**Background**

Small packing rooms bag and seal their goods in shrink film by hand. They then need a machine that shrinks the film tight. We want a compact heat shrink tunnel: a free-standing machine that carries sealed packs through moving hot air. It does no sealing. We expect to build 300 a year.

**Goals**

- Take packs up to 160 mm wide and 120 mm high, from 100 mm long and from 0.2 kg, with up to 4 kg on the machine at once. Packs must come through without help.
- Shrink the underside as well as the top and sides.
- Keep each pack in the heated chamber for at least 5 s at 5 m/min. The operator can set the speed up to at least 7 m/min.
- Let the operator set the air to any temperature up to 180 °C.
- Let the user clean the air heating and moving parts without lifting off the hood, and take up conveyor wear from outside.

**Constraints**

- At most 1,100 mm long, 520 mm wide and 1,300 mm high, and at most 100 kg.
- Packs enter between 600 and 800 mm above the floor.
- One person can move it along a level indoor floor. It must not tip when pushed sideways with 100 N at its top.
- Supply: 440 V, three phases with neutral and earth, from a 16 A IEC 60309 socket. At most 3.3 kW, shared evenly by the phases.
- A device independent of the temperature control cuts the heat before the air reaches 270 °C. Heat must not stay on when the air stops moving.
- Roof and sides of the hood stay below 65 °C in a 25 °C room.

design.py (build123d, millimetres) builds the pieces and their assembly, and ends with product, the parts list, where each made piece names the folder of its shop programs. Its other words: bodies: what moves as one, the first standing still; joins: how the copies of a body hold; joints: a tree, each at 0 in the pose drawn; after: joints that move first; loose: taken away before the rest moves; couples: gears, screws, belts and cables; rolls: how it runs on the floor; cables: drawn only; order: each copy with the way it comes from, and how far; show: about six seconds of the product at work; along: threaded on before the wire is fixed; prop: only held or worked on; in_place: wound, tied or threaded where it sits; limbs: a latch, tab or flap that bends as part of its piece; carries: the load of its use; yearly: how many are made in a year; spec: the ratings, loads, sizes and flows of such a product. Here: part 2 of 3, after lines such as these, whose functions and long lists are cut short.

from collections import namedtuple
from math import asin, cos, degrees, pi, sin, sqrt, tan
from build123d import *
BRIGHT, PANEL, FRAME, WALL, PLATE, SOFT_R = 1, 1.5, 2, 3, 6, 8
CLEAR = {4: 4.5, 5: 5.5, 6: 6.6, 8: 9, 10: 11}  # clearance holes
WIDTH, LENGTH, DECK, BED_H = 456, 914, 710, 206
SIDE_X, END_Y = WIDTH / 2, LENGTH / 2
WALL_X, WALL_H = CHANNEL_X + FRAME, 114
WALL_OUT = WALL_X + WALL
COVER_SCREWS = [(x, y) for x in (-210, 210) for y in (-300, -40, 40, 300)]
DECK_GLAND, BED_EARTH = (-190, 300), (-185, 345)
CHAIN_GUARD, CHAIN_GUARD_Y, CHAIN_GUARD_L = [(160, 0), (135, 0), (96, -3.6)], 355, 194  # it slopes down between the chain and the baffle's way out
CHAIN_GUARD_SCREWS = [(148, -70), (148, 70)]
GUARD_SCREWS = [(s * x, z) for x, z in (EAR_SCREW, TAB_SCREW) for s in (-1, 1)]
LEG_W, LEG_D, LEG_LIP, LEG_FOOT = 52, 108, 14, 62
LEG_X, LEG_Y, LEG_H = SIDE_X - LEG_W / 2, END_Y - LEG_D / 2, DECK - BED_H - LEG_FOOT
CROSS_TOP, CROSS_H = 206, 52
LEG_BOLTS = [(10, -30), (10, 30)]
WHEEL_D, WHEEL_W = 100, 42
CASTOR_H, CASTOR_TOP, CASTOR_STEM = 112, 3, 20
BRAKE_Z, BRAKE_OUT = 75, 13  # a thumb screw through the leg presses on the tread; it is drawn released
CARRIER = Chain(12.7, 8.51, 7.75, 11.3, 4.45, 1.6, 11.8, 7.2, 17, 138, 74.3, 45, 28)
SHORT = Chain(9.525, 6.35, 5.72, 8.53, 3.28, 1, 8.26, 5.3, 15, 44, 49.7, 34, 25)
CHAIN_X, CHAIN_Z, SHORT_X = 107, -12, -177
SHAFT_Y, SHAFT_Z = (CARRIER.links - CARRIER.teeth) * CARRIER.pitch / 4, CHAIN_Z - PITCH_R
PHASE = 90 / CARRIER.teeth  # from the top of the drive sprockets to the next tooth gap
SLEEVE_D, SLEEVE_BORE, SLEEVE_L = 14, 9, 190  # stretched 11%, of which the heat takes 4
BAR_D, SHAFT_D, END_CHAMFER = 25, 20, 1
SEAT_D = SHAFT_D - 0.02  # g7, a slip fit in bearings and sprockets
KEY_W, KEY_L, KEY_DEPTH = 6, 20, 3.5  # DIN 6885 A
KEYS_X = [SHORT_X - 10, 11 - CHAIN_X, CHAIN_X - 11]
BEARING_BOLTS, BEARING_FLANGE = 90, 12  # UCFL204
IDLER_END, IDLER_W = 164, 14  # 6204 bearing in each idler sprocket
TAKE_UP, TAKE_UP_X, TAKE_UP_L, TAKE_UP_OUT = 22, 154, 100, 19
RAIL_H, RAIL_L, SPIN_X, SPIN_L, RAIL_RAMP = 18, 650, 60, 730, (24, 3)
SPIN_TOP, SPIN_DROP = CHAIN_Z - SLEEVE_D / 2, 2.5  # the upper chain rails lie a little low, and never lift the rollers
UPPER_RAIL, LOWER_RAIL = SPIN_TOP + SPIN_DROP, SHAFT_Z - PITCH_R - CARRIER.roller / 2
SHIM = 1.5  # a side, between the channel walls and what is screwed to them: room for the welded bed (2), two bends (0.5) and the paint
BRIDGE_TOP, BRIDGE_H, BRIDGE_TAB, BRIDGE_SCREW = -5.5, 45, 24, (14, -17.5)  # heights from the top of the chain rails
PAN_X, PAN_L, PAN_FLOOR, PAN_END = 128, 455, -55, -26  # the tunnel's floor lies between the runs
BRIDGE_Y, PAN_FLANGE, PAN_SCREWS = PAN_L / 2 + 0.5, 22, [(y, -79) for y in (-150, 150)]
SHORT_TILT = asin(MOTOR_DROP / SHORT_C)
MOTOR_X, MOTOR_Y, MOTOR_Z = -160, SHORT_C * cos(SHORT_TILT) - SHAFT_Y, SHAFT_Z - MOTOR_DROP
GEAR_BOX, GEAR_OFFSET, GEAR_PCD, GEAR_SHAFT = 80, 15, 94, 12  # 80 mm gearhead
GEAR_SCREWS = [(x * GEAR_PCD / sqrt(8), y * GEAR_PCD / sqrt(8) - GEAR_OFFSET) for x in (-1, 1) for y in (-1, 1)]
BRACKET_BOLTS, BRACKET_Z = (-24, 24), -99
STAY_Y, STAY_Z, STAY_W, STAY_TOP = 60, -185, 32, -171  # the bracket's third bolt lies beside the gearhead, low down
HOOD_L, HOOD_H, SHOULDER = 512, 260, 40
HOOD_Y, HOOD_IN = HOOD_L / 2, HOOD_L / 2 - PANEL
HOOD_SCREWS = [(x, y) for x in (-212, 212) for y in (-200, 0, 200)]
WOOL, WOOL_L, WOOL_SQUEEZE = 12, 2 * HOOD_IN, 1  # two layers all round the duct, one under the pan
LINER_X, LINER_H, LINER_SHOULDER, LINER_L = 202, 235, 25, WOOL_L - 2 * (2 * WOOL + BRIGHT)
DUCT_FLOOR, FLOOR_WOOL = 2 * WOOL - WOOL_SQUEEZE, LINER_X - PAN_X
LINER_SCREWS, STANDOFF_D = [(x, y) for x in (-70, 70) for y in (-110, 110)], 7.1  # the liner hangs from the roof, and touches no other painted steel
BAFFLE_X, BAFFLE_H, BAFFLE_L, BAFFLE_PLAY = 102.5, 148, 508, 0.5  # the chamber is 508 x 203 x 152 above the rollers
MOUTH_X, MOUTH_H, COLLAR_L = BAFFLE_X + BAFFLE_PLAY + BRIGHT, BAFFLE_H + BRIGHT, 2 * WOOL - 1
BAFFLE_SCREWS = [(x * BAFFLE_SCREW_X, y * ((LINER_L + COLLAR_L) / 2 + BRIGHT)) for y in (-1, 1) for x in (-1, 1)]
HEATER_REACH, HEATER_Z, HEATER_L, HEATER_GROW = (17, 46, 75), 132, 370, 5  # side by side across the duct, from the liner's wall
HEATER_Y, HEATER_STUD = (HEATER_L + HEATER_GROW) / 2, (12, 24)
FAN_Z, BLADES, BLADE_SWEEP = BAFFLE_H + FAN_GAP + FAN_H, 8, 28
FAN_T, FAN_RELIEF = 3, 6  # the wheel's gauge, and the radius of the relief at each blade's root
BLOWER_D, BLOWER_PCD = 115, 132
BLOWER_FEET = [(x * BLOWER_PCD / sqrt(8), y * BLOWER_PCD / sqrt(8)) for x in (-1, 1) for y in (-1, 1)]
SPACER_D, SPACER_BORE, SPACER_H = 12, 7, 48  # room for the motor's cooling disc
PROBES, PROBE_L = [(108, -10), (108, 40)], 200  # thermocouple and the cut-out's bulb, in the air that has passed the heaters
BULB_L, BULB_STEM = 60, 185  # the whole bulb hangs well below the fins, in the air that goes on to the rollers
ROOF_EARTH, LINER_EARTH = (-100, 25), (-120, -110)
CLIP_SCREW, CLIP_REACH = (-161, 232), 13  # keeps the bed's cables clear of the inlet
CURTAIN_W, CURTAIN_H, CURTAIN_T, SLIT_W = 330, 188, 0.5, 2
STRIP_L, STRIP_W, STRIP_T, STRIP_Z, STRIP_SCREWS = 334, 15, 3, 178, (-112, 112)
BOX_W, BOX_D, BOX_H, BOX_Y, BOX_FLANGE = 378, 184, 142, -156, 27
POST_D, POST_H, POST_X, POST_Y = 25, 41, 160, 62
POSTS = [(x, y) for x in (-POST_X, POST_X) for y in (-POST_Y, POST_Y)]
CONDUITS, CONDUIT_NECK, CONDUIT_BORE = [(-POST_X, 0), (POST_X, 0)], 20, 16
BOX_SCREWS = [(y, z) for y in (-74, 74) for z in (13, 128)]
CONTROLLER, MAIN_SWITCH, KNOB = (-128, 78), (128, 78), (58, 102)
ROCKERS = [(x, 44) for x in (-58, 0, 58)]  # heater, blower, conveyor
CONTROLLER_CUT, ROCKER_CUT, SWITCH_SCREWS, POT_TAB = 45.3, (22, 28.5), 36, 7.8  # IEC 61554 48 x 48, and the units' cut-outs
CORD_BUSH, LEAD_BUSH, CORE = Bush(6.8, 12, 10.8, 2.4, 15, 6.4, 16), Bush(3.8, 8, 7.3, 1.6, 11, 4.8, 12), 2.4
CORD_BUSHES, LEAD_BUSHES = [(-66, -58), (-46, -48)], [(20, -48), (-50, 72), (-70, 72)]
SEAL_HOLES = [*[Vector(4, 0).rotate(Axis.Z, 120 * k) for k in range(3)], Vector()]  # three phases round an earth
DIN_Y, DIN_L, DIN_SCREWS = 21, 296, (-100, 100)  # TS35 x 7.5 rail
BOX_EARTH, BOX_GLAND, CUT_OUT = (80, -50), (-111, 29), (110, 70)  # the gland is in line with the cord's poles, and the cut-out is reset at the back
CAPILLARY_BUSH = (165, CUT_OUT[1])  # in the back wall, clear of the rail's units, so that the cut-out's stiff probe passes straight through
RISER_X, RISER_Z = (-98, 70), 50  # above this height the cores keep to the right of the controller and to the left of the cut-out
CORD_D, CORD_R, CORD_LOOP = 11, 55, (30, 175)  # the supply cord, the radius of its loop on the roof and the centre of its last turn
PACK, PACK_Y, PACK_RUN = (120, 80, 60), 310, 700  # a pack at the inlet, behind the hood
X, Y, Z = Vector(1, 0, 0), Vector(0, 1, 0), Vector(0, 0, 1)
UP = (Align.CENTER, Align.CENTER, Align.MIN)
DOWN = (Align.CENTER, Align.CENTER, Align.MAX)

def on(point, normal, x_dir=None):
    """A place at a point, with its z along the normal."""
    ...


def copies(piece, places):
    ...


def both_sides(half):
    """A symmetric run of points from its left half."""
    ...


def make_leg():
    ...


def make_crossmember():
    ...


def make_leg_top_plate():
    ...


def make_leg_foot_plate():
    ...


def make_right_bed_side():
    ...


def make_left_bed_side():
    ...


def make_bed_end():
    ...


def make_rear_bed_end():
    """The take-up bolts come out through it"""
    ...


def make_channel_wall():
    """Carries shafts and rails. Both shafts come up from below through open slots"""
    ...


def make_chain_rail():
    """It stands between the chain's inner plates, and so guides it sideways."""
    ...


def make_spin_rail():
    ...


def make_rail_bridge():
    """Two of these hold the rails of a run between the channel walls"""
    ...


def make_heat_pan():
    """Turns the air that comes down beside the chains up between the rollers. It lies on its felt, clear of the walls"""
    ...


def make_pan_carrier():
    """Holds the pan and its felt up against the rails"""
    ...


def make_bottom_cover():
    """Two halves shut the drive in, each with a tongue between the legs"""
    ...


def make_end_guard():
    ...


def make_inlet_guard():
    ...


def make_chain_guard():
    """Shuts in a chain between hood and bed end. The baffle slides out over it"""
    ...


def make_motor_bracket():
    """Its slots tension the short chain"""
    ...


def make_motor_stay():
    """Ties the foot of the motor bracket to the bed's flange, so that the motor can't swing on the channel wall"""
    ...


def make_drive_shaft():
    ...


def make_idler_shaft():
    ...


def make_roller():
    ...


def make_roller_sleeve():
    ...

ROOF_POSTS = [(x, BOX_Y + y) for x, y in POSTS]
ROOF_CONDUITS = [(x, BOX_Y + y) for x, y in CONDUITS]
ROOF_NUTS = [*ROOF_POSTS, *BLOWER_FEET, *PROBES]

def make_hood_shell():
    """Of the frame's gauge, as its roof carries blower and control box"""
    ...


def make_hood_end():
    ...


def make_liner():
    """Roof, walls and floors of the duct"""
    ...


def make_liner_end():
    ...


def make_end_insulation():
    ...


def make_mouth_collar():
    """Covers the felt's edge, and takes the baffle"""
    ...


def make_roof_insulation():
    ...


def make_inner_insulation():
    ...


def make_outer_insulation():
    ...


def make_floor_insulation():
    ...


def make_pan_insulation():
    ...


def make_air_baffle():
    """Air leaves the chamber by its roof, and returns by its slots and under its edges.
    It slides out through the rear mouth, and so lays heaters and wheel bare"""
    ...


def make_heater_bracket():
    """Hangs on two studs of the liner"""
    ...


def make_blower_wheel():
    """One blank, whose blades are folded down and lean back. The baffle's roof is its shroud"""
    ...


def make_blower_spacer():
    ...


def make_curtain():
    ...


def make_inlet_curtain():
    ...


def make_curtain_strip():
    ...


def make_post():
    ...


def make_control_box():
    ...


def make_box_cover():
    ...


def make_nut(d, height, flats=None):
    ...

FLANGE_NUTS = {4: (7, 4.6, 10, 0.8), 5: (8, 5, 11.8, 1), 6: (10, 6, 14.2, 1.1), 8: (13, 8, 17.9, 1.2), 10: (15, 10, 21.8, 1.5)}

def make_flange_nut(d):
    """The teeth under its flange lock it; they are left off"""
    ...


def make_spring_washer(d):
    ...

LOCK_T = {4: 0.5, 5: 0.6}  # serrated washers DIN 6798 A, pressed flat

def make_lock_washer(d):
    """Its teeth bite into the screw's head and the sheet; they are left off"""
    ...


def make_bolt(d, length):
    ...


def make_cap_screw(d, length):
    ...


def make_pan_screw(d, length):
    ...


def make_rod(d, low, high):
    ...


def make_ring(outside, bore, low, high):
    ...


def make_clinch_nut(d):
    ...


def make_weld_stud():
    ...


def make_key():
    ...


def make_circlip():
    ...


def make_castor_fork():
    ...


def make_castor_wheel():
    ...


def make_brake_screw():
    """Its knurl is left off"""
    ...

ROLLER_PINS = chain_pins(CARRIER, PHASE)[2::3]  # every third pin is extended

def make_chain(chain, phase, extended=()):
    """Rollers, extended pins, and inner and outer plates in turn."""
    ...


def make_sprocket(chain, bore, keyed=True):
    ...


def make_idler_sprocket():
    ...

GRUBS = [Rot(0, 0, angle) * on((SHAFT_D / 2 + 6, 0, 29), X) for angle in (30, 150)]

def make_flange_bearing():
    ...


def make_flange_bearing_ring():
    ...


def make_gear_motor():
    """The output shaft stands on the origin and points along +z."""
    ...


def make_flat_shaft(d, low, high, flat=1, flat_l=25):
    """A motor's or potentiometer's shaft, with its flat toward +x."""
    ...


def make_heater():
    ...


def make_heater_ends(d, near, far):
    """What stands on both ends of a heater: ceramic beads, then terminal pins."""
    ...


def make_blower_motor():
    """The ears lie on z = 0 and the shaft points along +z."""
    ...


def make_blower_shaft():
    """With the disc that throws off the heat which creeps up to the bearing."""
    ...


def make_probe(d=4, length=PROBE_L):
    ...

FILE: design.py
def make_cut_out_bulb():
    """Only the bulb senses; the stem is a stiff sheath round its capillary"""
    with BuildPart() as bulb:
        add([make_probe(3, BULB_STEM), make_rod(4, -BULB_STEM - BULB_L, -BULB_STEM)])
    return bulb.part

def make_cut_out():
    with BuildPart() as cut_out:
        with Locations((0, 0, -PANEL)):
            Box(60, 36, 30, align=DOWN)
        add([make_rod(10, -PANEL, 7), make_rod(5, 7, 12)])  # bush and reset button
    return cut_out.part


def make_conduit():
    with BuildPart() as conduit:
        add(make_rod(CONDUIT_NECK, LINER_H - HOOD_H - 4, POST_H + 5))
        with Locations(*[(0, 0, z) for z in range(0, POST_H, 3)]):
            Cylinder(POST_D / 2, 2, align=UP)  # corrugations
        Hole(CONDUIT_BORE / 2)
    return conduit.part


def make_conduit_seal():
    """Keeps the duct's hot air out of the control box; the conduit squeezes it round the cores"""
    with BuildPart() as seal:
        add(make_rod(1.1 * CONDUIT_BORE, POST_H - 5, POST_H + 5))
        with Locations(*SEAL_HOLES):
            Hole(CORE / 2, 2 * POST_H)
    return seal.part


# ---------------------------------------------------------------- bought: controls; a panel's face lies on z = 0

def make_controller():
    with BuildPart() as case:
        Box(48, 48, 6, align=UP)
        chamfer(case.edges().group_by(Axis.Z)[-1], 1.5)
        with Locations((0, 6, 6)):
            Box(38, 26, 1.2, mode=Mode.SUBTRACT)  # window
        add(make_controller_display(), mode=Mode.SUBTRACT)
        with Locations(*[(x, -15, 6) for x in (-15, 5, 15)]):
            Cylinder(3.5, 1.2)  # keys
        Box(44.8, 44.8, 84, align=DOWN)
    return case.part


def make_controller_display():
    with BuildPart() as display:
        with Locations((0, 6, 5.4)):
            Box(41, 29, 1.5, align=DOWN)
    return display.part


def make_controller_clamp():
    with BuildPart() as clamp:
        with BuildSketch(Plane.XY.offset(-PANEL)):
            Rectangle(49, 49)
            Rectangle(44.8, 44.8, mode=Mode.SUBTRACT)
        extrude(amount=-12)
    return clamp.part


def make_rocker_housing():
    width, height = ROCKER_CUT
    with BuildPart() as housing:
        Box(25, 31, 2.2, align=UP)
        chamfer(housing.edges().group_by(Axis.Z)[-1], 0.5)
        Box(width - 0.3, height - 0.3, 17, align=DOWN)
        with BuildSketch(Plane.YZ):  # snap wedges
            Polygon(*both_sides([(0.2 - height / 2, -PANEL), (-height / 2 - 0.5, -PANEL), (0.2 - height / 2, -11)]), align=None)
        extrude(amount=5, both=True)
        with Locations((0, 0, -6)):
            Box(17.4, 23, 10, align=UP, mode=Mode.SUBTRACT)
        with Locations(on((0, 0, 1), X)):
            Hole(1.05, 10)
        with Locations((0, 0, -17)), GridLocations(11, 10, 2, 2):
            Box(6.3, 0.8, 9, align=DOWN)
    return housing.part


def make_rocker():
    with BuildPart() as rocker:
        with BuildSketch(Plane.YZ.shift_origin((0, 0, 1))):
            Polygon((-11, -3), (11, -3), (11, 2), (0, 2.5), (-11, 6), align=None)
            Circle(11, mode=Mode.INTERSECT)
        extrude(amount=8.5, both=True)
        with Locations(on((0, 0, 1), X)):
            Cylinder(1, 19.8)
    return rocker.part


def make_main_switch():
    with BuildPart() as body:
        with BuildSketch(Plane.XY.offset(-PANEL)):
            RectangleRounded(43, 43, 4)
        extrude(amount=-38)
        with GridLocations(SWITCH_SCREWS, SWITCH_SCREWS, 2, 2):
            Hole(4 / 2, 13)
        Hole(3.05, 10)
    return body.part


def make_main_switch_plate():
    with BuildPart() as plate:
        with BuildSketch():
            RectangleRounded(50, 50, 4)
        extrude(amount=6)
        fillet(plate.edges().group_by(Axis.Z)[-1], 1)
        Hole(4)
        with GridLocations(SWITCH_SCREWS, SWITCH_SCREWS, 2, 2):
            Hole(CLEAR[4] / 2)
            with Locations((0, 0, 6)):
                Hole(4.2, 3.8)
        add(make_main_switch_face(), mode=Mode.SUBTRACT)
    return plate.part


def make_main_switch_face():
    """Snaps into the plate, over its screws."""
    with BuildPart() as face:
        with BuildSketch(Plane.XY.offset(6)):
            RectangleRounded(46, 46, 3)
            Circle(4, mode=Mode.SUBTRACT)
        extrude(amount=-0.5)
    return face.part


def make_main_switch_handle():
    with BuildPart() as handle:
        add([make_rod(6, -9, 7), make_rod(29, 6.2, 11)])
        with BuildSketch(Plane.XY.offset(11)):
            with Locations((0, 8)):
                Circle(7)
            with Locations((0, -19)):
                Circle(3.5)
            make_hull()
        extrude(amount=15)
        add(make_handle_screw(), mode=Mode.SUBTRACT)
    return handle.part


def make_handle_screw():
    """Only its head is drawn"""
    with BuildPart() as head:
        add(make_rod(5, 24, 26))
        with Locations((0, 0, 26)):
            Box(5, 0.8, 1.6, mode=Mode.SUBTRACT)
    return head.part


def make_potentiometer():
    with BuildPart() as body:
        add([make_rod(16.5, -PANEL - 8.5, -PANEL), make_rod(7, -PANEL, 6)])
        with Locations((0, -8, -PANEL - 3)), GridLocations(5, 0, 3, 1):
            Box(2.2, 19, 0.5)  # solder lugs
        with Locations((POT_TAB, 0, -PANEL)):
            Box(0.9, 2.4, 2)
        Hole(3.05, 6)
    return body.part


def make_speed_knob():
    with BuildPart() as knob:
        add(make_rod(42, 1, 21))
        fillet(knob.edges().sort_by(Axis.Z)[-1], 3)
        with PolarLocations(21.6, 24):
            Cylinder(1.2, 44, mode=Mode.SUBTRACT)  # flutes
        add([make_rod(16, 0, 7), make_rod(27, 20, 21), make_flat_shaft(6, 0, 19.5, 1.5, 10.5)], mode=Mode.SUBTRACT)
    return knob.part


def make_knob_cap():
    with BuildPart() as cap:
        add(make_rod(27, 20, 21.5))
        add(make_ring(19, 16, 21, 22), mode=Mode.SUBTRACT)
    return cap.part


def make_din_rail():
    with BuildPart() as rail:
        with BuildSketch(Plane.YZ):
            Polygon(*both_sides([(-12.5, 1), (-12.5, 7.5), (-17.5, 7.5), (-17.5, 6.5), (-13.5, 6.5), (-13.5, 0)]), align=None)
        extrude(amount=DIN_L / 2, both=True)
        with Locations(*[(x, 0) for x in DIN_SCREWS]):
            Hole(CLEAR[4] / 2)
    return rail.part


# Units on the rail: place, width, height, terminals a side
RAIL_UNITS = {"Earth block": (-135.5, 25, 44, 5), "Terminal block": (-102, 42, 44, 9), "Speed drive": (-58.5, 45, 70, 4), "Contactor": (-13.5, 45, 76, 4),
              "Control breaker": (18, 18, 68, 1), "Main breaker": (54, 54, 68, 3), "Neutral block": (93.5, 25, 44, 5), "Control transformer": (127, 42, 58, 4)}


def make_rail_unit(name):
    _, width, height, poles = RAIL_UNITS[name]
    with BuildPart() as unit:
        with BuildSketch(Plane.YZ):
            Polygon(*both_sides([(-17.6, 7.5), (-17.6, 6.4), (-17, 6.4), (-18.5, 3), (-38, 3), (-38, 40), (-22, 40), (-22, height)]), align=None)
        extrude(amount=width / 2, both=True)
        with Locations(*[on((0, s * 38, 28), Y) for s in (-1, 1)]), GridLocations(0, width / poles, 1, poles):
            Hole(2, 4)  # wire entries
    return unit.part


def make_gland():
    with BuildPart() as gland:
        add(make_rod(24, 0, 27))
        fillet(gland.edges().sort_by(Axis.Z)[-1], 5)
        add([make_nut(20, 6, 25), make_rod(20, -9, 0)])
        Hole(CORD_D / 2)
    return gland.part


def make_cord_bush(size):
    """The ridges that grip the cord are left off"""
    bore, neck, barb, tip = size.cord / 2, size.hole / 2 - 0.1, -size.panel - 0.1, size.high - size.length
    with BuildPart() as bush:
        with BuildSketch(Plane.XZ):
            Polygon((bore, 0), (bore, tip), (neck - 0.8, tip), (neck + 0.6, barb), (neck, barb), (neck, 0), align=None)
        revolve(axis=Axis.Z)
        Box(size.head, size.flats - 0.2, 2 * size.length, mode=Mode.INTERSECT)
        with BuildSketch():
            Circle(size.head / 2)
            Rectangle(2 * size.head, size.flats + 2.4, mode=Mode.INTERSECT)
            Circle(bore, mode=Mode.SUBTRACT)
        extrude(amount=size.high)
    return bush.part


def make_p_clip():
    """The cables run along y, above the origin."""
    t, width, end, r, bend = 1.2, 10, 18, 5.6, 1.6
    axis, upper = r + t / 2, 1.5 * t + 0.2
    fall = asin((axis - upper - bend) / (r + bend))
    knee = (r + bend) * cos(fall)
    with BuildPart() as clip:
        with BuildLine(Plane.XZ) as path:
            Line((end, t / 2), (0, t / 2))
            CenterArc((0, axis), r, -90, -270 - degrees(fall))
            CenterArc((knee, upper + bend), bend, 180 - degrees(fall), 90 + degrees(fall))
            Line((knee, upper), (end, upper))
        with BuildSketch(Plane((end, 0, t / 2), x_dir=Y, z_dir=-X)):
            Rectangle(width, t)
        sweep(path=path.line)
        with Locations((CLIP_REACH, 0)):
            Cylinder(4.4 / 2, 10, mode=Mode.SUBTRACT)
        fillet(clip.edges().filter_by(Axis.Z).group_by(Axis.X)[-1], 0.4 * width)
    return clip.part


def make_ring_terminal():
    with BuildPart() as terminal:
        add(make_ring(8.5, 4.3, 0, 0.8))
        with Locations((3, 0, 0)):
            Box(6, 4, 0.8, align=(Align.MIN, Align.CENTER, Align.MIN))
        add(on((8, 0, 2), X) * make_ring(4.2, 2.5, 0, 10))  # crimp barrel
    return terminal.part


def make_plug():
    """IEC 60309-2, 16 A, five poles: the key lies beside the thick earth pin."""
    with BuildPart() as plug:
        Cone(16, 28, 40, align=UP)
        add([make_rod(56, 40, 90), make_ring(56, 50, 90, 127)])
        with Locations((0, 0, 90)):
            with PolarLocations(26.5 / 2, 5):
                Cylinder(5 / 2, 36, align=UP)
            with Locations((26.5 / 2, 0)):
                Cylinder(7 / 2, 36, align=UP)
            with Locations((28, 0)):
                Cylinder(3, 37, align=UP)
    return plug.part


def make_pack():
    with BuildPart() as pack:
        Box(*PACK, align=UP)
        fillet(pack.edges(), 3)
    return pack.part


# ---------------------------------------------------------------- where everything goes

deck = Pos(0, 0, DECK)
roof = deck * Pos(0, 0, HOOD_H)
box = roof * Pos(0, BOX_Y, POST_H)
ENDS = [Rot(0, 0, 0), Rot(0, 0, 180)]  # front and rear, or right and left
SIGNS = (-1, 1)
FLIP = Rot(180, 0, 0)


def under(place, depth):
    """The far face of what a screw at this place goes through."""
    return place * Pos(0, 0, -depth) * FLIP


def over(places, height):
    """Where the screws seat that have washers at these places."""
    return [place * Pos(0, 0, height) for place in places]


def on_panel(x, z):
    return box * on((x, -BOX_D / 2, z), -Y, X)


legs = [Pos(0, y) * turn * Pos(LEG_X, 0) for y in (-LEG_Y, LEG_Y) for turn in ENDS]
leg_bolts = [leg * Pos(x, y, DECK - BED_H + FRAME) for leg in legs for x, y in LEG_BOLTS]
leg_nuts = [under(bolt, FRAME + PLATE) for bolt in leg_bolts]
castor_nuts = over(legs, CASTOR_H + PLATE)
wheels = [leg * on((0, 0, WHEEL_D / 2), X) for leg in legs]
brakes = [leg * on((0, LEG_D / 2, BRAKE_Z), Y) for leg in legs[::3]]  # right front and left rear

chain_guards = [deck * turn * Pos(0, s * CHAIN_GUARD_Y) for turn in ENDS for s in SIGNS]
guard_screws = [*[deck * turn * on((x, -END_Y - PANEL, z), -Y) for turn in ENDS for x, z in GUARD_SCREWS],
                *[guard * Pos(x, y, PANEL) for guard in chain_guards for x, y in CHAIN_GUARD_SCREWS]]
cover_screws = [under(deck * Pos(x, y), BED_H + PANEL) for x, y in COVER_SCREWS]
cover_nuts = [under(screw, PANEL + FRAME) for screw in cover_screws]

KEY_WAY = Z.rotate(Axis.X, PHASE)
drive_axis = Vector(0, -SHAFT_Y, DECK + SHAFT_Z)
idler_axis = Vector(0, SHAFT_Y, DECK + SHAFT_Z)
motor_axis = Vector(0, MOTOR_Y, DECK + MOTOR_Z)
drive_sprockets = [on(drive_axis + X * s * CHAIN_X, X * -s, KEY_WAY) for s in SIGNS]
shaft_sprocket = on(drive_axis + X * SHORT_X, -X, KEY_WAY)
motor_sprocket = on(motor_axis + X * SHORT_X, -X, -KEY_WAY)
idlers = [on(idler_axis + X * s * CHAIN_X, X * s, -KEY_WAY) for s in SIGNS]
bearings = [on(drive_axis + X * s * WALL_OUT, X * s, Y) for s in SIGNS]
bearing_bolts = [bearing * Pos(s * BEARING_BOLTS / 2, 0, BEARING_FLANGE) for bearing in bearings for s in SIGNS]
grub_screws = [bearing * grub for bearing in bearings for grub in GRUBS]
take_ups = [deck * on((s * TAKE_UP_X, END_Y, SHAFT_Z), Y) for s in SIGNS]
gear_motor = on(motor_axis + X * MOTOR_X, -X, -Y)
motor_screws = [gear_motor * Pos(x, y, WALL) for x, y in GEAR_SCREWS]
bracket_bolts = [deck * on((x - WALL, MOTOR_Y + y, z), -X) for x, y, z in [*[(-WALL_OUT, y, BRACKET_Z) for y in BRACKET_BOLTS], (MOTOR_X - WALL, STAY_Y, STAY_Z)]]
bridges = [deck * turn * Pos(0, y, z) for y, z in ((BRIDGE_Y, UPPER_RAIL), (-BRIDGE_Y, LOWER_RAIL)) for turn in ENDS]
rail_screws = [place * on((s * WALL_OUT, y, z), X * s) for place, (y, z) in [*[(bridge, BRIDGE_SCREW) for bridge in bridges], *[(deck, p) for p in PAN_SCREWS]] for s in SIGNS]
rail_shims = [under(screw, WALL) for screw in rail_screws]
rail_nuts = [under(screw, WALL + SHIM + (FRAME if k < 8 else BRIGHT)) for k, screw in enumerate(rail_screws)]
loop = deck * on((0, 0, SHAFT_Z), X, Y)
rollers = [loop * Pos(pin) for pin in ROLLER_PINS]

heaters = [deck * on((s * (LINER_X - BRIGHT - x), -HEATER_Y, HEATER_Z), Y, Z) for s in SIGNS for x in HEATER_REACH]
heater_brackets = [deck * on((s * (LINER_X - BRIGHT), e * HEATER_Y, HEATER_Z), Z * -s * e, X * -s) for s in SIGNS for e in SIGNS]
heater_studs = [bracket * on((0, HEATER_STUD[0], s * HEATER_STUD[1]), X) for bracket in heater_brackets for s in SIGNS]
baffle_screws = [under(deck * Pos(x, y, BAFFLE_H), BRIGHT) for x, y in BAFFLE_SCREWS]
liner_screws = [under(deck * Pos(x, y, LINER_H), BRIGHT) for x, y in LINER_SCREWS]
probe, bulb = [roof * Pos(x, y) for x, y in PROBES]
blower = roof * on((0, 0, SPACER_H), -Z, -X)
blower_screws = [roof * Pos(x, y, SPACER_H + 3) for x, y in BLOWER_FEET]
fan = deck * Pos(0, 0, FAN_Z) * Rot(0, 0, 180)
LAYERS = (0, WOOL - WOOL_SQUEEZE)
hood_nuts = [deck * Pos(x, y, FRAME) for x, y in HOOD_SCREWS]
hood_screws = [under(nut, 2 * FRAME) for nut in hood_nuts]
curtains = [deck * turn * Pos(0, -HOOD_Y) for turn in ENDS]
strip_screws = [curtain * on((x, 0, STRIP_Z), -Y) for curtain in curtains for x in STRIP_SCREWS]
clip_screw = roof * Pos(*CLIP_SCREW)
p_clip = clip_screw * Pos(-CLIP_REACH, 0)

controller, main_switch, knob = on_panel(*CONTROLLER), on_panel(*MAIN_SWITCH), on_panel(*KNOB)
rockers = [on_panel(*place) for place in ROCKERS]
switch_screws = [main_switch * Pos(x * SWITCH_SCREWS / 2, y * SWITCH_SCREWS / 2, 2.2) for x in SIGNS for y in SIGNS]
box_screws = [box * on((s * BOX_W / 2, y, z), X * s) for s in SIGNS for y, z in BOX_SCREWS]
post_screws = [box * Pos(x, y, PANEL) for x, y in POSTS]
conduits = [roof * Pos(x, y) for x, y in ROOF_CONDUITS]
cord_bushes, lead_bushes = [[box * Pos(x, y) * FLIP for x, y in places] for places in (CORD_BUSHES, LEAD_BUSHES)]
capillary_bush = box * on((CAPILLARY_BUSH[0], BOX_D / 2, CAPILLARY_BUSH[1]), Y, X)
cut_out = box * on((CUT_OUT[0], BOX_D / 2, CUT_OUT[1]), Y, -X)
din_rail = box * Pos(0, DIN_Y, PANEL)
din_screws = [din_rail * Pos(x, 0, 1) for x in DIN_SCREWS]
units = {name: din_rail * Pos(size[0], 0) for name, size in RAIL_UNITS.items()}
glands = [box * on((BOX_GLAND[0], BOX_D / 2, BOX_GLAND[1]), Y), deck * Pos(*DECK_GLAND)]
EARTHED = {"Control box-1": box * on((*BOX_EARTH, PANEL), Z, Y), "Hood shell-1": roof * on(ROOF_EARTH, Z, -Y), "Left bed side-1": deck * on(BED_EARTH, Z, -Y),
           "Box cover-1": box * on((*BOX_EARTH, BOX_H - PANEL), -Z, X), "Liner-1": deck * on((*LINER_EARTH, LINER_H - BRIGHT), -Z, -Y)}
earths = list(EARTHED.values())
lugs = over(earths, 1.5)
plug = roof * Pos(*CORD_LOOP) * on((0, -CORD_R, 28), -X, Z)
sprocket_screws = [s * on((0, SHAFT_D / 2 + 6, c.hub_l / 2), Y) for s, c in zip([*drive_sprockets, shaft_sprocket], (CARRIER, CARRIER, SHORT))]
set_screw = motor_sprocket * on((0, GEAR_SHAFT / 2 - 1 + 8, SHORT.hub_l / 2), Y)  # on the shaft's flat


if __name__ == "__main__":
    assembly = Compound(children=[
        deck * make_right_bed_side(),  # Right bed side-1
        deck * ENDS[1] * make_left_bed_side(),  # Left bed side-1
        deck * Pos(0, -END_Y) * make_bed_end(),  # Bed end-1
        deck * ENDS[1] * Pos(0, -END_Y) * make_rear_bed_end(),  # Rear bed end-1
        *copies(make_channel_wall(), [deck * Pos(s * (WALL_X + WALL / 2), 0) for s in SIGNS]),  # Channel wall
        *copies(make_leg(), [leg * Pos(0, 0, LEG_FOOT) for leg in legs]),  # Leg
        *copies(make_crossmember(), [Pos(0, s * LEG_Y, CROSS_TOP) for s in SIGNS]),  # Crossmember
        *copies(make_leg_top_plate(), [leg * Pos(0, 0, DECK - BED_H - PLATE) for leg in legs]),  # Leg top plate
        *copies(make_leg_foot_plate(), [leg * Pos(0, 0, CASTOR_H) for leg in legs]),  # Leg foot plate
        *copies(make_castor_fork(), [leg * Pos(0, 0, CASTOR_H) for leg in legs]),  # Castor fork
        *copies(make_castor_wheel(), wheels),  # Castor wheel
        *copies(make_flange_nut(10), castor_nuts),  # Castor nut
        *copies(make_clinch_nut(6), [under(brake, FRAME) for brake in brakes]),  # Brake nut
        *copies(make_brake_screw(), over(brakes, BRAKE_OUT)),  # Brake screw
        *copies(make_ring(16, 8.4, 0, 1.6), leg_bolts),  # Leg washer
        *copies(make_bolt(8, 20), over(leg_bolts, 1.6)),  # Leg bolt
        *copies(make_flange_nut(8), leg_nuts),  # Leg nut
        on(drive_axis, X, KEY_WAY) * make_drive_shaft(),  # Drive shaft-1
        *copies(make_key(), [on(drive_axis + X * x + KEY_WAY * (SHAFT_D / 2 - KEY_DEPTH), KEY_WAY, X) for x in KEYS_X]),  # Key
        *copies(make_sprocket(CARRIER, SHAFT_D), drive_sprockets),  # Drive sprocket
        shaft_sprocket * make_sprocket(SHORT, SHAFT_D),  # Shaft sprocket-1
        motor_sprocket * make_sprocket(SHORT, GEAR_SHAFT, keyed=False),  # Motor sprocket-1
        *copies(make_rod(6, -6, 0), sprocket_screws),  # Sprocket screw
        set_screw * make_rod(6, -8, 0),  # Set screw-1
        *copies(make_flange_bearing(), bearings),  # Flange bearing
        *copies(make_flange_bearing_ring(), bearings),  # Flange bearing inner ring
        *copies(make_rod(6, -6, 0), grub_screws),  # Bearing set screw
        *copies(make_bolt(10, 25), bearing_bolts),  # Bearing bolt
        *copies(make_flange_nut(10), [under(bolt, BEARING_FLANGE + WALL) for bolt in bearing_bolts]),  # Bearing nut
        on(idler_axis, X, Y) * make_idler_shaft(),  # Idler shaft-1
        *copies(make_idler_sprocket(), idlers),  # Idler sprocket
        *copies(make_ring(29, SHAFT_D, -IDLER_W / 2, IDLER_W / 2), idlers),  # Idler inner ring
        *copies(make_circlip(), [idler * Pos(0, 0, IDLER_W / 2 + 0.05) for idler in idlers]),  # Circlip
        *copies(make_rod(8, -TAKE_UP_L, 0), over(take_ups, TAKE_UP_OUT)),  # Take-up bolt
        *copies(make_ring(16, 8.4, 0, 1.6), take_ups),  # Take-up washer
        *copies(make_nut(8, 6.8), over(take_ups, 1.6)),  # Take-up nut
        *copies(make_nut(8, 6.8), over(take_ups, 1.6 + 6.8)),  # Take-up lock nut
        *copies(make_nut(8, 6.8), over(take_ups, SHAFT_Y + SEAT_D / 2 - END_Y)),  # Take-up jam nut
        *copies(make_rail_bridge(), bridges),  # Rail bridge
        *copies(make_chain_rail(), [deck * Pos(s * CHAIN_X, 0, z) for z in (UPPER_RAIL, LOWER_RAIL) for s in SIGNS]),  # Chain rail
        *copies(make_spin_rail(), [deck * Pos(s * SPIN_X, 0, SPIN_TOP) for s in SIGNS]),  # Spin rail
        deck * make_heat_pan(),  # Heat pan-1
        deck * Pos(0, 0, PAN_FLOOR - WOOL) * make_pan_insulation(),  # Pan insulation-1
        deck * make_pan_carrier(),  # Pan carrier-1
        *copies(make_ring(10, 5.1, 0, SHIM), rail_shims),  # Rail shim
        *copies(make_cap_screw(5, 16), rail_screws),  # Rail screw
        *copies(make_flange_nut(5), rail_nuts),  # Rail nut
        *copies(make_chain(CARRIER, PHASE, ROLLER_PINS), [turn * loop * Pos(0, 0, -CHAIN_X) for turn in ENDS]),  # Carrier chain
        *copies(make_roller(), rollers),  # Roller
        *copies(make_roller_sleeve(), rollers),  # Roller sleeve
        deck * Pos(0, MOTOR_Y) * make_motor_bracket(),  # Motor bracket-1
        deck * Pos(0, MOTOR_Y + STAY_Y) * make_motor_stay(),  # Motor stay-1
        gear_motor * make_gear_motor(),  # Gear motor-1
        on(gear_motor.position, -X, motor_sprocket.y_axis.direction) * make_flat_shaft(GEAR_SHAFT, -29, 37),  # Gear motor shaft-1
        *copies(make_spring_washer(5), motor_screws),  # Motor washer
        *copies(make_cap_screw(5, 12), over(motor_screws, 1.2)),  # Motor screw
        *copies(make_ring(12, 6.4, 0, 1.6), bracket_bolts),  # Bracket washer
        *copies(make_bolt(6, 16), over(bracket_bolts, 1.6)),  # Bracket bolt
        *copies(make_flange_nut(6), [under(bolt, 2 * WALL) for bolt in bracket_bolts]),  # Bracket nut
        on((drive_axis + motor_axis) / 2 + X * SHORT_X, X, motor_axis - drive_axis) * make_chain(SHORT, PHASE + degrees(SHORT_TILT)),  # Short chain-1
        deck * Pos(0, -END_Y) * make_end_guard(),  # End guard-1
        deck * ENDS[1] * Pos(0, -END_Y) * make_inlet_guard(),  # Inlet guard-1
        *copies(make_chain_guard(), chain_guards),  # Chain guard
        *copies(make_lock_washer(4), guard_screws),  # Guard washer
        *copies(make_pan_screw(4, 8), over(guard_screws, LOCK_T[4])),  # Guard screw
        *copies(make_clinch_nut(4), [under(screw, PANEL + FRAME) for screw in guard_screws]),  # Guard nut
        *copies(make_bottom_cover(), [deck * turn * Pos(0, 0, -BED_H) for turn in ENDS]),  # Bottom cover
        *copies(make_lock_washer(5), cover_screws),  # Bottom washer
        *copies(make_pan_screw(5, 8), over(cover_screws, LOCK_T[5])),  # Bottom screw
        *copies(make_clinch_nut(5), cover_nuts),  # Bottom nut
        deck * make_air_baffle(),  # Air baffle-1
        *copies(make_lock_washer(5), baffle_screws),  # Baffle washer
        *copies(make_pan_screw(5, 6), over(baffle_screws, LOCK_T[5])),  # Baffle screw
        *copies(make_clinch_nut(5), [under(screw, 2 * BRIGHT) for screw in baffle_screws]),  # Baffle nut
        *copies(make_heater_bracket(), heater_brackets),  # Heater bracket
        *copies(make_rod(4, 0, 10), over(heater_studs, -BRIGHT)),  # Heater stud
        *copies(make_flange_nut(4), over(heater_studs, PANEL)),  # Heater bracket nut
        *copies(make_heater(), heaters),  # Heater
        *copies(make_heater_ends(10, 15, 23), heaters),  # Heater insulators
        *copies(make_heater_ends(4, 23, 33), heaters),  # Heater terminals
        *copies(make_nut(14, 7), [under(heater, PANEL) for heater in heaters]),  # Heater nut
        cut_out * make_cut_out(),  # Thermal cut-out-1
        bulb * make_cut_out_bulb(),  # Cut-out bulb-1
        cut_out * make_nut(10, 5),  # Cut-out nut-1
        deck * make_hood_shell(),  # Hood shell-1
        *copies(make_hood_end(), curtains),  # Hood end
        deck * make_liner(),  # Liner-1
        *copies(make_liner_end(), [curtain * Pos(0, PANEL + 2 * WOOL) for curtain in curtains]),  # Liner end
        *copies(make_mouth_collar(), [curtain * Pos(0, PANEL + 2 * WOOL - COLLAR_L / 2) for curtain in curtains]),  # Mouth collar
        *copies(make_ring(STANDOFF_D, 5, 0, HOOD_H - LINER_H), [roof * Pos(x, y) * FLIP for x, y in LINER_SCREWS]),  # Liner standoff
        *copies(make_spring_washer(5), liner_screws),  # Liner washer
        *copies(make_cap_screw(5, 10), over(liner_screws, 1.2)),  # Liner screw
        *copies(make_end_insulation(), [curtain * Pos(0, PANEL + y) for y in (WOOL, 0) for curtain in curtains]),  # End insulation
        *copies(make_roof_insulation(), [deck * Pos(0, 0, LINER_H + z) for z in LAYERS]),  # Roof insulation
        *copies(make_inner_insulation(), [deck * turn for turn in ENDS]),  # Inner insulation
        *copies(make_outer_insulation(), [deck * turn for turn in ENDS]),  # Outer insulation
        *copies(make_floor_insulation(), [deck * Pos(s * (PAN_X + FLOOR_WOOL / 2), 0, z) for z in LAYERS for s in SIGNS]),  # Floor insulation
        *copies(make_clinch_nut(5), hood_nuts),  # Hood nut
        *copies(make_ring(10, 5.3, 0, 1), hood_screws),  # Hood washer
        *copies(make_cap_screw(5, 10), over(hood_screws, 1)),  # Hood screw
        *copies(make_clinch_nut(6), [under(roof * Pos(x, y), FRAME) for x, y in ROOF_NUTS]),  # Roof nut
        *copies(make_blower_spacer(), [roof * Pos(x, y, SPACER_H / 2) for x, y in BLOWER_FEET]),  # Blower spacer
        blower * make_blower_motor(),  # Blower motor-1

        blower * make_blower_shaft(),  # Blower motor shaft-1
        *copies(make_spring_washer(6), blower_screws),  # Blower washer
        *copies(make_cap_screw(6, 60), over(blower_screws, 1.6)),  # Blower screw
        fan * make_blower_wheel(),  # Blower wheel-1
        under(fan, FAN_T) * make_flange_nut(6),  # Blower nut-1
        probe * make_probe(),  # Thermocouple-1
        curtains[0] * make_curtain(),  # Curtain-1
        curtains[1] * make_inlet_curtain(),  # Inlet curtain-1
        *copies(make_curtain_strip(), [curtain * on((0, -CURTAIN_T, STRIP_Z), -Y, X) for curtain in curtains]),  # Curtain strip
        *copies(make_pan_screw(4, 8), over(strip_screws, CURTAIN_T + STRIP_T)),  # Strip screw
        *copies(make_clinch_nut(4), [under(screw, PANEL) for screw in strip_screws]),  # Strip nut
        p_clip * make_p_clip(),  # Cable clip-1
        clip_screw * Pos(0, 0, 2.6) * make_pan_screw(4, 8),  # Clip screw-1
        under(clip_screw, FRAME) * make_clinch_nut(4),  # Clip nut-1
        *copies(make_post(), [roof * Pos(x, y, POST_H / 2) for x, y in ROOF_POSTS]),  # Post

        *copies(make_conduit(), conduits),  # Conduit
        *copies(make_conduit_seal(), conduits),  # Conduit seal
        *copies(make_spring_washer(6), post_screws),  # Post washer
        *copies(make_cap_screw(6, 50), over(post_screws, 1.6)),  # Post screw
        box * make_control_box(),  # Control box-1
        box * make_box_cover(),  # Box cover-1
        *copies(make_lock_washer(4), box_screws),  # Box washer
        *copies(make_pan_screw(4, 8), over(box_screws, LOCK_T[4])),  # Box screw
        *copies(make_clinch_nut(4), [under(screw, 2 * PANEL) for screw in box_screws] + [under(screw, 1 + PANEL) for screw in din_screws]),  # Box nut
        controller * make_controller(),  # Temperature controller-1
        controller * make_controller_display(),  # Controller display-1
        controller * make_controller_clamp(),  # Controller clamp-1
        *copies(make_rocker_housing(), rockers),  # Rocker switch
        *copies(make_rocker(), rockers),  # Rocker
        main_switch * make_main_switch(),  # Main switch-1
        main_switch * make_main_switch_plate(),  # Main switch plate-1
        main_switch * make_main_switch_face(),  # Main switch face-1
        main_switch * make_main_switch_handle(),  # Main switch handle-1
        main_switch * make_handle_screw(),  # Handle screw-1
        *copies(make_pan_screw(4, 12), switch_screws),  # Switch screw
        knob * make_potentiometer(),  # Potentiometer-1
        knob * make_flat_shaft(6, -5, 19, 1.5, 10),  # Potentiometer shaft-1
        knob * make_nut(7, 2.5, 10),  # Potentiometer nut-1
        knob * make_speed_knob(),  # Speed knob-1
        knob * make_knob_cap(),  # Knob cap-1
        din_rail * make_din_rail(),  # DIN rail-1
        *copies(make_lock_washer(4), din_screws),  # DIN rail washer
        *copies(make_pan_screw(4, 8), over(din_screws, LOCK_T[4])),  # DIN rail screw
        units["Control transformer"] * make_rail_unit("Control transformer"),  # Control transformer-1
        units["Terminal block"] * make_rail_unit("Terminal block"),  # Terminal block-1
        units["Speed drive"] * make_rail_unit("Speed drive"),  # Speed drive-1
        units["Contactor"] * make_rail_unit("Contactor"),  # Contactor-1
        units["Control breaker"] * make_rail_unit("Control breaker"),  # Control breaker-1
        units["Main breaker"] * make_rail_unit("Main breaker"),  # Main breaker-1
        units["Neutral block"] * make_rail_unit("Neutral block"),  # Neutral block-1
        units["Earth block"] * make_rail_unit("Earth block"),  # Earth block-1
        *copies(make_gland(), glands),  # Cable gland
        *copies(make_nut(20, 6, 26), [under(gland, t) for gland, t in zip(glands, (PANEL, FRAME))]),  # Gland nut
        *copies(make_cord_bush(CORD_BUSH), [*cord_bushes, capillary_bush]),  # Cord bush
        *copies(make_cord_bush(LEAD_BUSH), lead_bushes),  # Lead bush
        *copies(make_weld_stud(), earths),  # Earth stud
        *copies(make_ring(8, 4.3, 1, 1.5), earths),  # Earth lock washer
        *copies(make_ring_terminal(), lugs),  # Ring terminal
        *copies(make_nut(4, 3.2), over(lugs, 0.8)),  # Earth nut
        plug * make_plug(),  # Mains plug-1
        deck * Pos(0, PACK_Y, CHAIN_Z + SLEEVE_D / 2) * make_pack(),  # Pack-1
    ])

# ---------------------------------------------------------------- wiring
# Each end of a lead is a place whose z points out of its terminal.

def cable(d, finish, start, end, *via):
    """It runs by points, or through places along their z."""
    stops = [start, *via, end * FLIP]
    points = [stop.position if isinstance(stop, Location) else Vector(stop) for stop in stops]
    ways = [stop.z_axis.direction if isinstance(stop, Location) else points[k + 1] - points[k - 1] for k, stop in enumerate(stops)]
    return {"d": d, "finish": finish, "through": [["frame", point, way.normalized()] for point, way in zip(points, ways)]}


def riser(terminal):
    """The way up into the loom. From under the controller or the cut-out, a core first runs out to the side."""
    x, y, z = (box.inverse() * terminal * Pos(0, 0, 14)).position
    clear = x if z > RISER_Z else max(x, RISER_X[0]) if y < 0 else min(x, RISER_X[1])
    points = [] if clear == x else [((x + clear) / 2, y, z + 5), (clear, y, RISER_Z)]
    return [box.position + point for point in (*points, (clear, y, BOX_H - 42))]


def lead(finish, start, end, *via, d=CORE):
    """A single core that rises into the loom under the box's cover, then runs on by the given points."""
    return cable(d, finish, start, end, *riser(start), *(via or reversed(riser(end))))


def pole(name, side, k):
    _, width, _, poles = RAIL_UNITS[name]
    return units[name] * on(((k - (poles - 1) / 2) * width / poles, side * 38, 28), Y * side)


def out_of(bush):
    return over([bush], -14) + over([bush], 8)


def down_conduit(side, k):
    """The way of core k through the left or right conduit into the heater duct."""
    return [conduits[side] * on(SEAL_HOLES[k] + Z * z, -Z) for z in (POST_H + 40, POST_H - 8, LINER_H - HOOD_H - 8)]


FRONT, BACK, LEFT, RIGHT = -1, 1, 0, 1
BROWN, BLACK, ASH, BLUE, CONTROL, SIGNAL, EARTH = [f"{colour} silicone" for colour in ("brown", "black", "grey", "blue", "red", "violet", "yellow-green")]
PHASES, BRAID, HOT_EARTH = (BROWN, BLACK, ASH), "white glass braid", "yellow-green glass braid"  # cores in the duct are of nickel, good for 450 C
switch_in, switch_out = [[main_switch * on((s * 21.5, y, -28), X * s) for y in (-12, 0, 12)] for s in (1, -1)]
(heat_in, heat_out, heat_n, _), (blow_in, blow_out, blow_n, _), (run_in, run_out, run_n, _) = [
    [rocker * on((x, y, -26), -Z) for x in (-5.5, 5.5) for y in (5, -5)] for rocker in rockers]
control_l, control_n, relay_in, relay_out, probe_in, _ = [controller * on((x, y, -84), -Z) for x in (17, -17) for y in (15, 0, -15)]
earth_rings = [lug * on((8, 0, 2), X) for lug in lugs]
cut_in, cut_off = [[cut_out * on((x, 18, z), Y) for x in (20, 0, -20)] for z in (-9, -24)]
live_ends, star_ends = [[on((heater * Pos(0, 0, z)).position + Z * 2, Z) for heater in heaters] for z in (-28, HEATER_L + 28)]
TOP = DECK + HOOD_H
CORD = [glands[0] * Pos(0, 0, 30), *[roof * on((x, CORD_LOOP[1] + y, z), way) for x, y, z, way in (
    (BOX_GLAND[0], -CORD_R, 6, Y), (BOX_GLAND[0], 0, 6, Y), (BOX_GLAND[0] + CORD_R, CORD_R, 6, X), (CORD_LOOP[0], CORD_R, 6, X), (CORD_LOOP[0] + CORD_R, 0, 17, -Y + Z / 4))]]
TO_BLOWER = [(-35, -200, TOP + 8), (5, -130, TOP + 30), (-60, -90, TOP + 18), (-95, -35, TOP + 36)]
TO_MOTOR = [(-20, -195, TOP + 8), (35, -135, TOP + 5), (-20, -100, TOP + 5), (-125, -60, TOP + 5), (-172, 40, TOP + 5),
            *[p_clip * on((-1.7, y, 6.2), Y) for y in (-10, 10)], (-186, 285, TOP - 20),
            under(glands[1], -50), under(glands[1], 20), (-185, 200, DECK - 170), (0, -150, DECK - 195), (35, -255, DECK - 175)]
TO_BED = [(-120, -45, TOP + 12), (-165, 40, TOP + 4), *[p_clip * on((3.2, y, 6.2), Y) for y in (-10, 10)], (-178, 292, TOP - 20), (-172, 300, DECK + 50)]
TO_PROBE = [(45, -195, TOP + 10), (100, -130, TOP + 12), (108, -68, TOP + 18), (108, -34, TOP + 46)]
TO_BULB = [(150, 0, TOP + 111), (115, 90, TOP + 110), (70, 90, TOP + 100), (90, 45, TOP + 70)]  # slack enough to draw the probe right out of the roof

wiring = [
    # Supply: the five-core cord ends on poles 0 to 4. A sheathed cable is drawn as one line, to one of its poles
    cable(CORD_D, "black rubber", pole("Terminal block", BACK, 2), plug * FLIP, *CORD),
    # Heat: each phase goes by main switch, breaker, contactor and cut-out to a heater of each bank; each bank is a star.
    # The cut-out opens if the contactor has stuck or the controller has failed, and stays open until it is reset
    *[lead(colour, pole("Terminal block", FRONT, k), switch_in[k]) for k, colour in enumerate(PHASES)],
    *[lead(colour, switch_out[k], pole("Main breaker", FRONT, k)) for k, colour in enumerate(PHASES)],
    *[lead(colour, pole("Main breaker", BACK, k), pole("Contactor", BACK, k)) for k, colour in enumerate(PHASES)],
    *[lead(colour, pole("Contactor", FRONT, k), cut_in[k]) for k, colour in enumerate(PHASES)],
    *[lead(BRAID, cut_off[k % 3], end, *down_conduit(k // 3, k % 3), (end.position.X, -205, DECK + HEATER_Z + 50)) for k, end in enumerate(live_ends)],
    *[cable(CORE, BRAID, star_ends[k], star_ends[k + 1]) for k in (0, 1, 3, 4)],
    cable(CORD_BUSH.cord, "black rubber", cut_out * on((-30, 0, -26), -X), bulb * Pos(0, 0, 20), *out_of(capillary_bush), *TO_BULB),  # the capillary in its sleeve
    lead(BLUE, pole("Terminal block", FRONT, 3), pole("Neutral block", BACK, 2)),
    # Control: the heater rocker is fed from the blower rocker by way of the blower's thermal protector, so a stalled blower stops the heat.
    # It feeds the contactor's coil through the controller's relay
    lead(BROWN, switch_out[0], pole("Control breaker", BACK, 0)),
    *[lead(CONTROL, pole("Control breaker", FRONT, 0), end) for end in (pole("Control transformer", BACK, 0), blow_in, run_in)],
    lead(CONTROL, pole("Control transformer", BACK, 2), control_l), lead(CONTROL, pole("Control transformer", BACK, 3), control_n),  # 254 V is too much for a controller
    lead(CONTROL, heat_out, relay_in), lead(CONTROL, relay_out, pole("Contactor", FRONT, 3)), lead(CONTROL, run_out, pole("Speed drive", BACK, 0)),
    *[lead(BLUE, pole("Neutral block", FRONT, k), end) for k, end in enumerate((pole("Control transformer", BACK, 1), heat_n, blow_n, run_n))],
    lead(BLUE, pole("Neutral block", BACK, 3), pole("Contactor", BACK, 3)), lead(BLUE, pole("Neutral block", BACK, 4), pole("Speed drive", BACK, 1)),
    *[lead(SIGNAL, knob * on((5 * k - 5, -16, -PANEL - 3.3), -Z), pole("Speed drive", FRONT, k + 1)) for k in range(3)],
    # The blower's four-core cable starts on poles 5 to 8 (8 comes back from behind its protector), the conveyor's on the speed drive, the thermocouple's pair on the controller
    *[lead(colour, start, pole("Terminal block", BACK, k)) for k, colour, start in (
        (5, CONTROL, blow_out), (6, BLUE, pole("Neutral block", FRONT, 4)), (7, EARTH, pole("Earth block", FRONT, 0)), (8, CONTROL, heat_in))],
    cable(CORD_BUSH.cord, "black rubber", pole("Terminal block", FRONT, 6), blower * on((BLOWER_D / 2 + 20, 0, -24), X), *out_of(cord_bushes[0]), *TO_BLOWER),
    cable(CORD_BUSH.cord, "black rubber", pole("Speed drive", FRONT, 0), gear_motor * on((0, -GEAR_OFFSET, -155), -Z), *out_of(cord_bushes[1]), *TO_MOTOR),
    cable(LEAD_BUSH.cord, "black rubber", probe_in, probe * Pos(0, 0, 20), (-115, -135, TOP + 135), (-10, -190, TOP + 110), *out_of(lead_bushes[0]), *TO_PROBE),
    # Earth: box, hood, bed, cover and liner each have their own stud and lead; the motors are earthed by their cables, the bare baffle by its screws
    lead(EARTH, pole("Terminal block", FRONT, 4), pole("Earth block", BACK, 0)), lead(EARTH, pole("Earth block", FRONT, 1), pole("Speed drive", BACK, 3)),
    lead(EARTH, pole("Earth block", BACK, 1), earth_rings[0]),
    lead(EARTH, pole("Earth block", BACK, 2), earth_rings[1], *out_of(lead_bushes[1]), (-85, -50, TOP + 16), d=LEAD_BUSH.cord),
    lead(EARTH, pole("Earth block", BACK, 3), earth_rings[2], *out_of(lead_bushes[2]), *TO_BED, d=LEAD_BUSH.cord),
    lead(EARTH, pole("Earth block", BACK, 4), earth_rings[3]),
    lead(HOT_EARTH, pole("Earth block", FRONT, 2), earth_rings[4], (-115, -140, TOP + 141), *down_conduit(LEFT, 3), (-135, -160, DECK + 212)),
]


# ---------------------------------------------------------------- the product

RED, GREY = "#d8261a paint", "#cfccc0 paint"  # silicone-polyester powder, which bears 250 C
STEEL, SHEET, STAINLESS, A286 = "mild steel S235", "steel DC01", "stainless steel 304", "stainless steel A286, precipitation hardened"


def made(material, finish, *names, **more):
    return {name: {"folder": name.lower().replace(" ", "_").replace("-", "_"), "material": material, "finish": finish, **more} for name in names}


def standard(size, *names, finish="zinc steel"):
    return {name: {"bought": size, "finish": finish} for name in names}


def unit(title, *parts):
    """A bought unit; each of its parts is a name, a material, a finish, grams and its threads."""
    return {name: {"bought": title, "material": material, "finish": finish, "grams": grams, "threads": threads} for name, material, finish, grams, *threads in parts}


def thread(d, start, end, male=False, pitch=None):
    return {"male": male, "d": d, "pitch": pitch or {4: 0.7, 5: 0.8, 6: 1, 8: 1.25, 10: 1.5}[d], "from": start, "to": end}


def hub_thread(chain, bore):
    return thread(6, (0, chain.hub / 2, chain.hub_l / 2), (0, bore / 2, chain.hub_l / 2))


def flange_nuts(d, grams, *names, metal="zinc steel"):
    return unit(f"serrated flange nut M{d}", *[(name, metal, metal, grams, thread(d, (0, 0, 0), (0, 0, FLANGE_NUTS[d][1]))) for name in names])


def spring_washers(d, grams, *names):
    return unit(f"spring lock washer M{d}, DIN 127 B", *[(name, "spring steel", "zinc steel", grams) for name in names])


def lock_washers(d, grams, *names):
    return unit(f"serrated lock washer DIN 6798 A, M{d}", *[(name, "spring steel", "zinc steel", grams) for name in names])


def each(name, last, first=1):
    return [f"{name}-{k}" for k in range(first, last + 1)]


def put(names, way=None, travel=40):
    return {"put": [names] if isinstance(names, str) else names, **({"from": way, "travel": travel} if way else {})}


def fit(name, places, travel=20, *moves, only=None):
    """Steps that bring screws or nuts in along their own axes. Further moves lead out of the bed or hood; they are mirrored on the left."""
    return [{"put": [f"{name}-{k}"], "path": [place.z_axis.direction * travel, *[(x if place.position.X > 0 else -x, y, z) for x, y, z in moves]]}
            for k, place in enumerate(places, 1) if only is None or k in only]


def earth(k, *moves):
    """Steps that make up the earth lead on stud k."""
    return [step for name in ("Earth lock washer", "Ring terminal", "Earth nut") for step in fit(name, earths, 15, *moves, only=[k])]


def screw_up(numbers):
    """Steps that fasten rails or pan to the channel walls. The shims fill the gaps as found, and set the rails in line with the sprockets."""
    return [put([f"Rail shim-{k}" for k in numbers], -Z, 200),
            *fit("Rail screw", rail_screws, 20, -Z * 200, only=numbers), *fit("Rail nut", rail_nuts, 12, -Z * 200, only=numbers)]


def hinge(name, place, **more):
    return {"name": name, "type": "hinge", "on": "frame", "moves": name, "at": place.position, "axis": place.z_axis.direction, **more}


BED_ENDS = ("Bed end-1", "Rear bed end-1")
RUNS = {"upper": (each("Rail bridge", 2), [*each("Chain rail", 2), *each("Spin rail", 2)]), "lower": (each("Rail bridge", 4, 3), each("Chain rail", 4, 3))}
ROLLERS, ROCKER_NAMES = len(rollers), ("heater switch", "blower switch", "conveyor switch")
FROM_BELOW = [k for k, pin in enumerate(ROLLER_PINS, 1) if pin.Y < 0]
FROM_ABOVE = [k for k in range(1, ROLLERS + 1) if k not in FROM_BELOW]
PACK_TURN = 2 * CARRIER.teeth * CARRIER.pitch  # the pack's way for a turn of the drive
FEED = 18 * PACK_TURN / 60  # mm a second, with the gear motor at its full 18 rpm
INLET_LIFT, FLAP_LIFT = 53, 73
PASSAGE = [(0, 0, 0), (10, 0, 0), (50, 25, 0), (90, 42, 0), (128, INLET_LIFT, 0), (212, INLET_LIFT, 0), (250, 0, 0),
           (524, 0, 0), (538, 0, 28), (560, 0, 52), (605, 0, FLAP_LIFT), (688, 0, FLAP_LIFT), (PACK_RUN, 0, 0)]

product = {
    "name": "Heat shrink tunnel, 3 kW",
    "yearly": 300,
    "pieces": {
        **made(STEEL, RED, "Right bed side", "Left bed side", "Bed end", "Rear bed end", "Channel wall", "Motor stay"),
        **made(SHEET, RED, "End guard", "Inlet guard", "Chain guard", "Bottom cover"),
        **made(SHEET, "#dc4a3c paint", "Control box", "Box cover"),
        **made(STEEL, GREY, "Leg", "Crossmember", "Leg top plate", "Leg foot plate"),
        **made(SHEET, GREY, "Hood shell", "Hood end"),
        **made(STEEL, "blackened steel", "Chain rail", "Spin rail", "Rail bridge", "Blower spacer"),
        **made(STEEL, "zinc steel", "Motor bracket", "Roller"),
        **made("steel C45", "blackened steel", "Drive shaft", "Idler shaft"),
        **made(STAINLESS, "stainless steel", "Heat pan", "Pan carrier", "Liner", "Liner end", "Mouth collar", "Air baffle", "Heater bracket", "Blower wheel"),
        **made("felt", "pale yellow felt", *[f"{place} insulation" for place in ("Roof", "Inner", "Outer", "End", "Floor", "Pan")]),  # glass-fibre felt
        **made("silicone", "#a8322e rubber", "Roller sleeve"),
        **made("silicone", "#c4502c rubber", "Curtain", "Inlet curtain"),  # on glass cloth
        **made("aluminium 6063-T6", "aluminium", "Curtain strip"),
        **made("phenolic laminate", "black plastic", "Post"),
        **standard("ISO4762 M5x10", "Hood screw", "Liner screw"),
        **standard("ISO4762 M5x12", "Motor screw"),
        **standard("ISO4762 M5x16", "Rail screw"),
        **standard("ISO4762 M6x50", "Post screw"),
        **standard("ISO4762 M6x60", "Blower screw"),
        **standard("ISO7045 M4x8", "DIN rail screw", "Guard screw", "Box screw", "Strip screw", "Clip screw"),
        **standard("ISO7045 M4x12", "Switch screw"),
        **standard("ISO7045 M5x8", "Bottom screw"),
        **standard("ISO7045 M5x6", "Baffle screw", finish="stainless steel"),
        **standard("ISO4017 M6x16", "Bracket bolt"),
        **standard("ISO4017 M8x20", "Leg bolt"),
        **standard(f"ROD M8x{TAKE_UP_L}", "Take-up bolt"),
        **standard("ISO4017 M10x25", "Bearing bolt"),
        **standard("ISO4026 M6x6", "Bearing set screw", "Sprocket screw"),  # set screws go in with thread lock
        **standard("ISO4026 M6x8", "Set screw"),
        **standard("ISO4032 M4", "Earth nut"),
        **standard("ISO4032 M8", "Take-up nut", "Take-up lock nut", "Take-up jam nut"),
        **standard("ISO4035 M10x1", "Cut-out nut"),
        **standard("ISO4035 M14x1.5", "Heater nut", finish="stainless steel"),
        **standard("ISO7089 M5", "Hood washer"),
        **standard("ISO7089 M6", "Bracket washer"),
        **standard("ISO7089 M8", "Leg washer", "Take-up washer"),
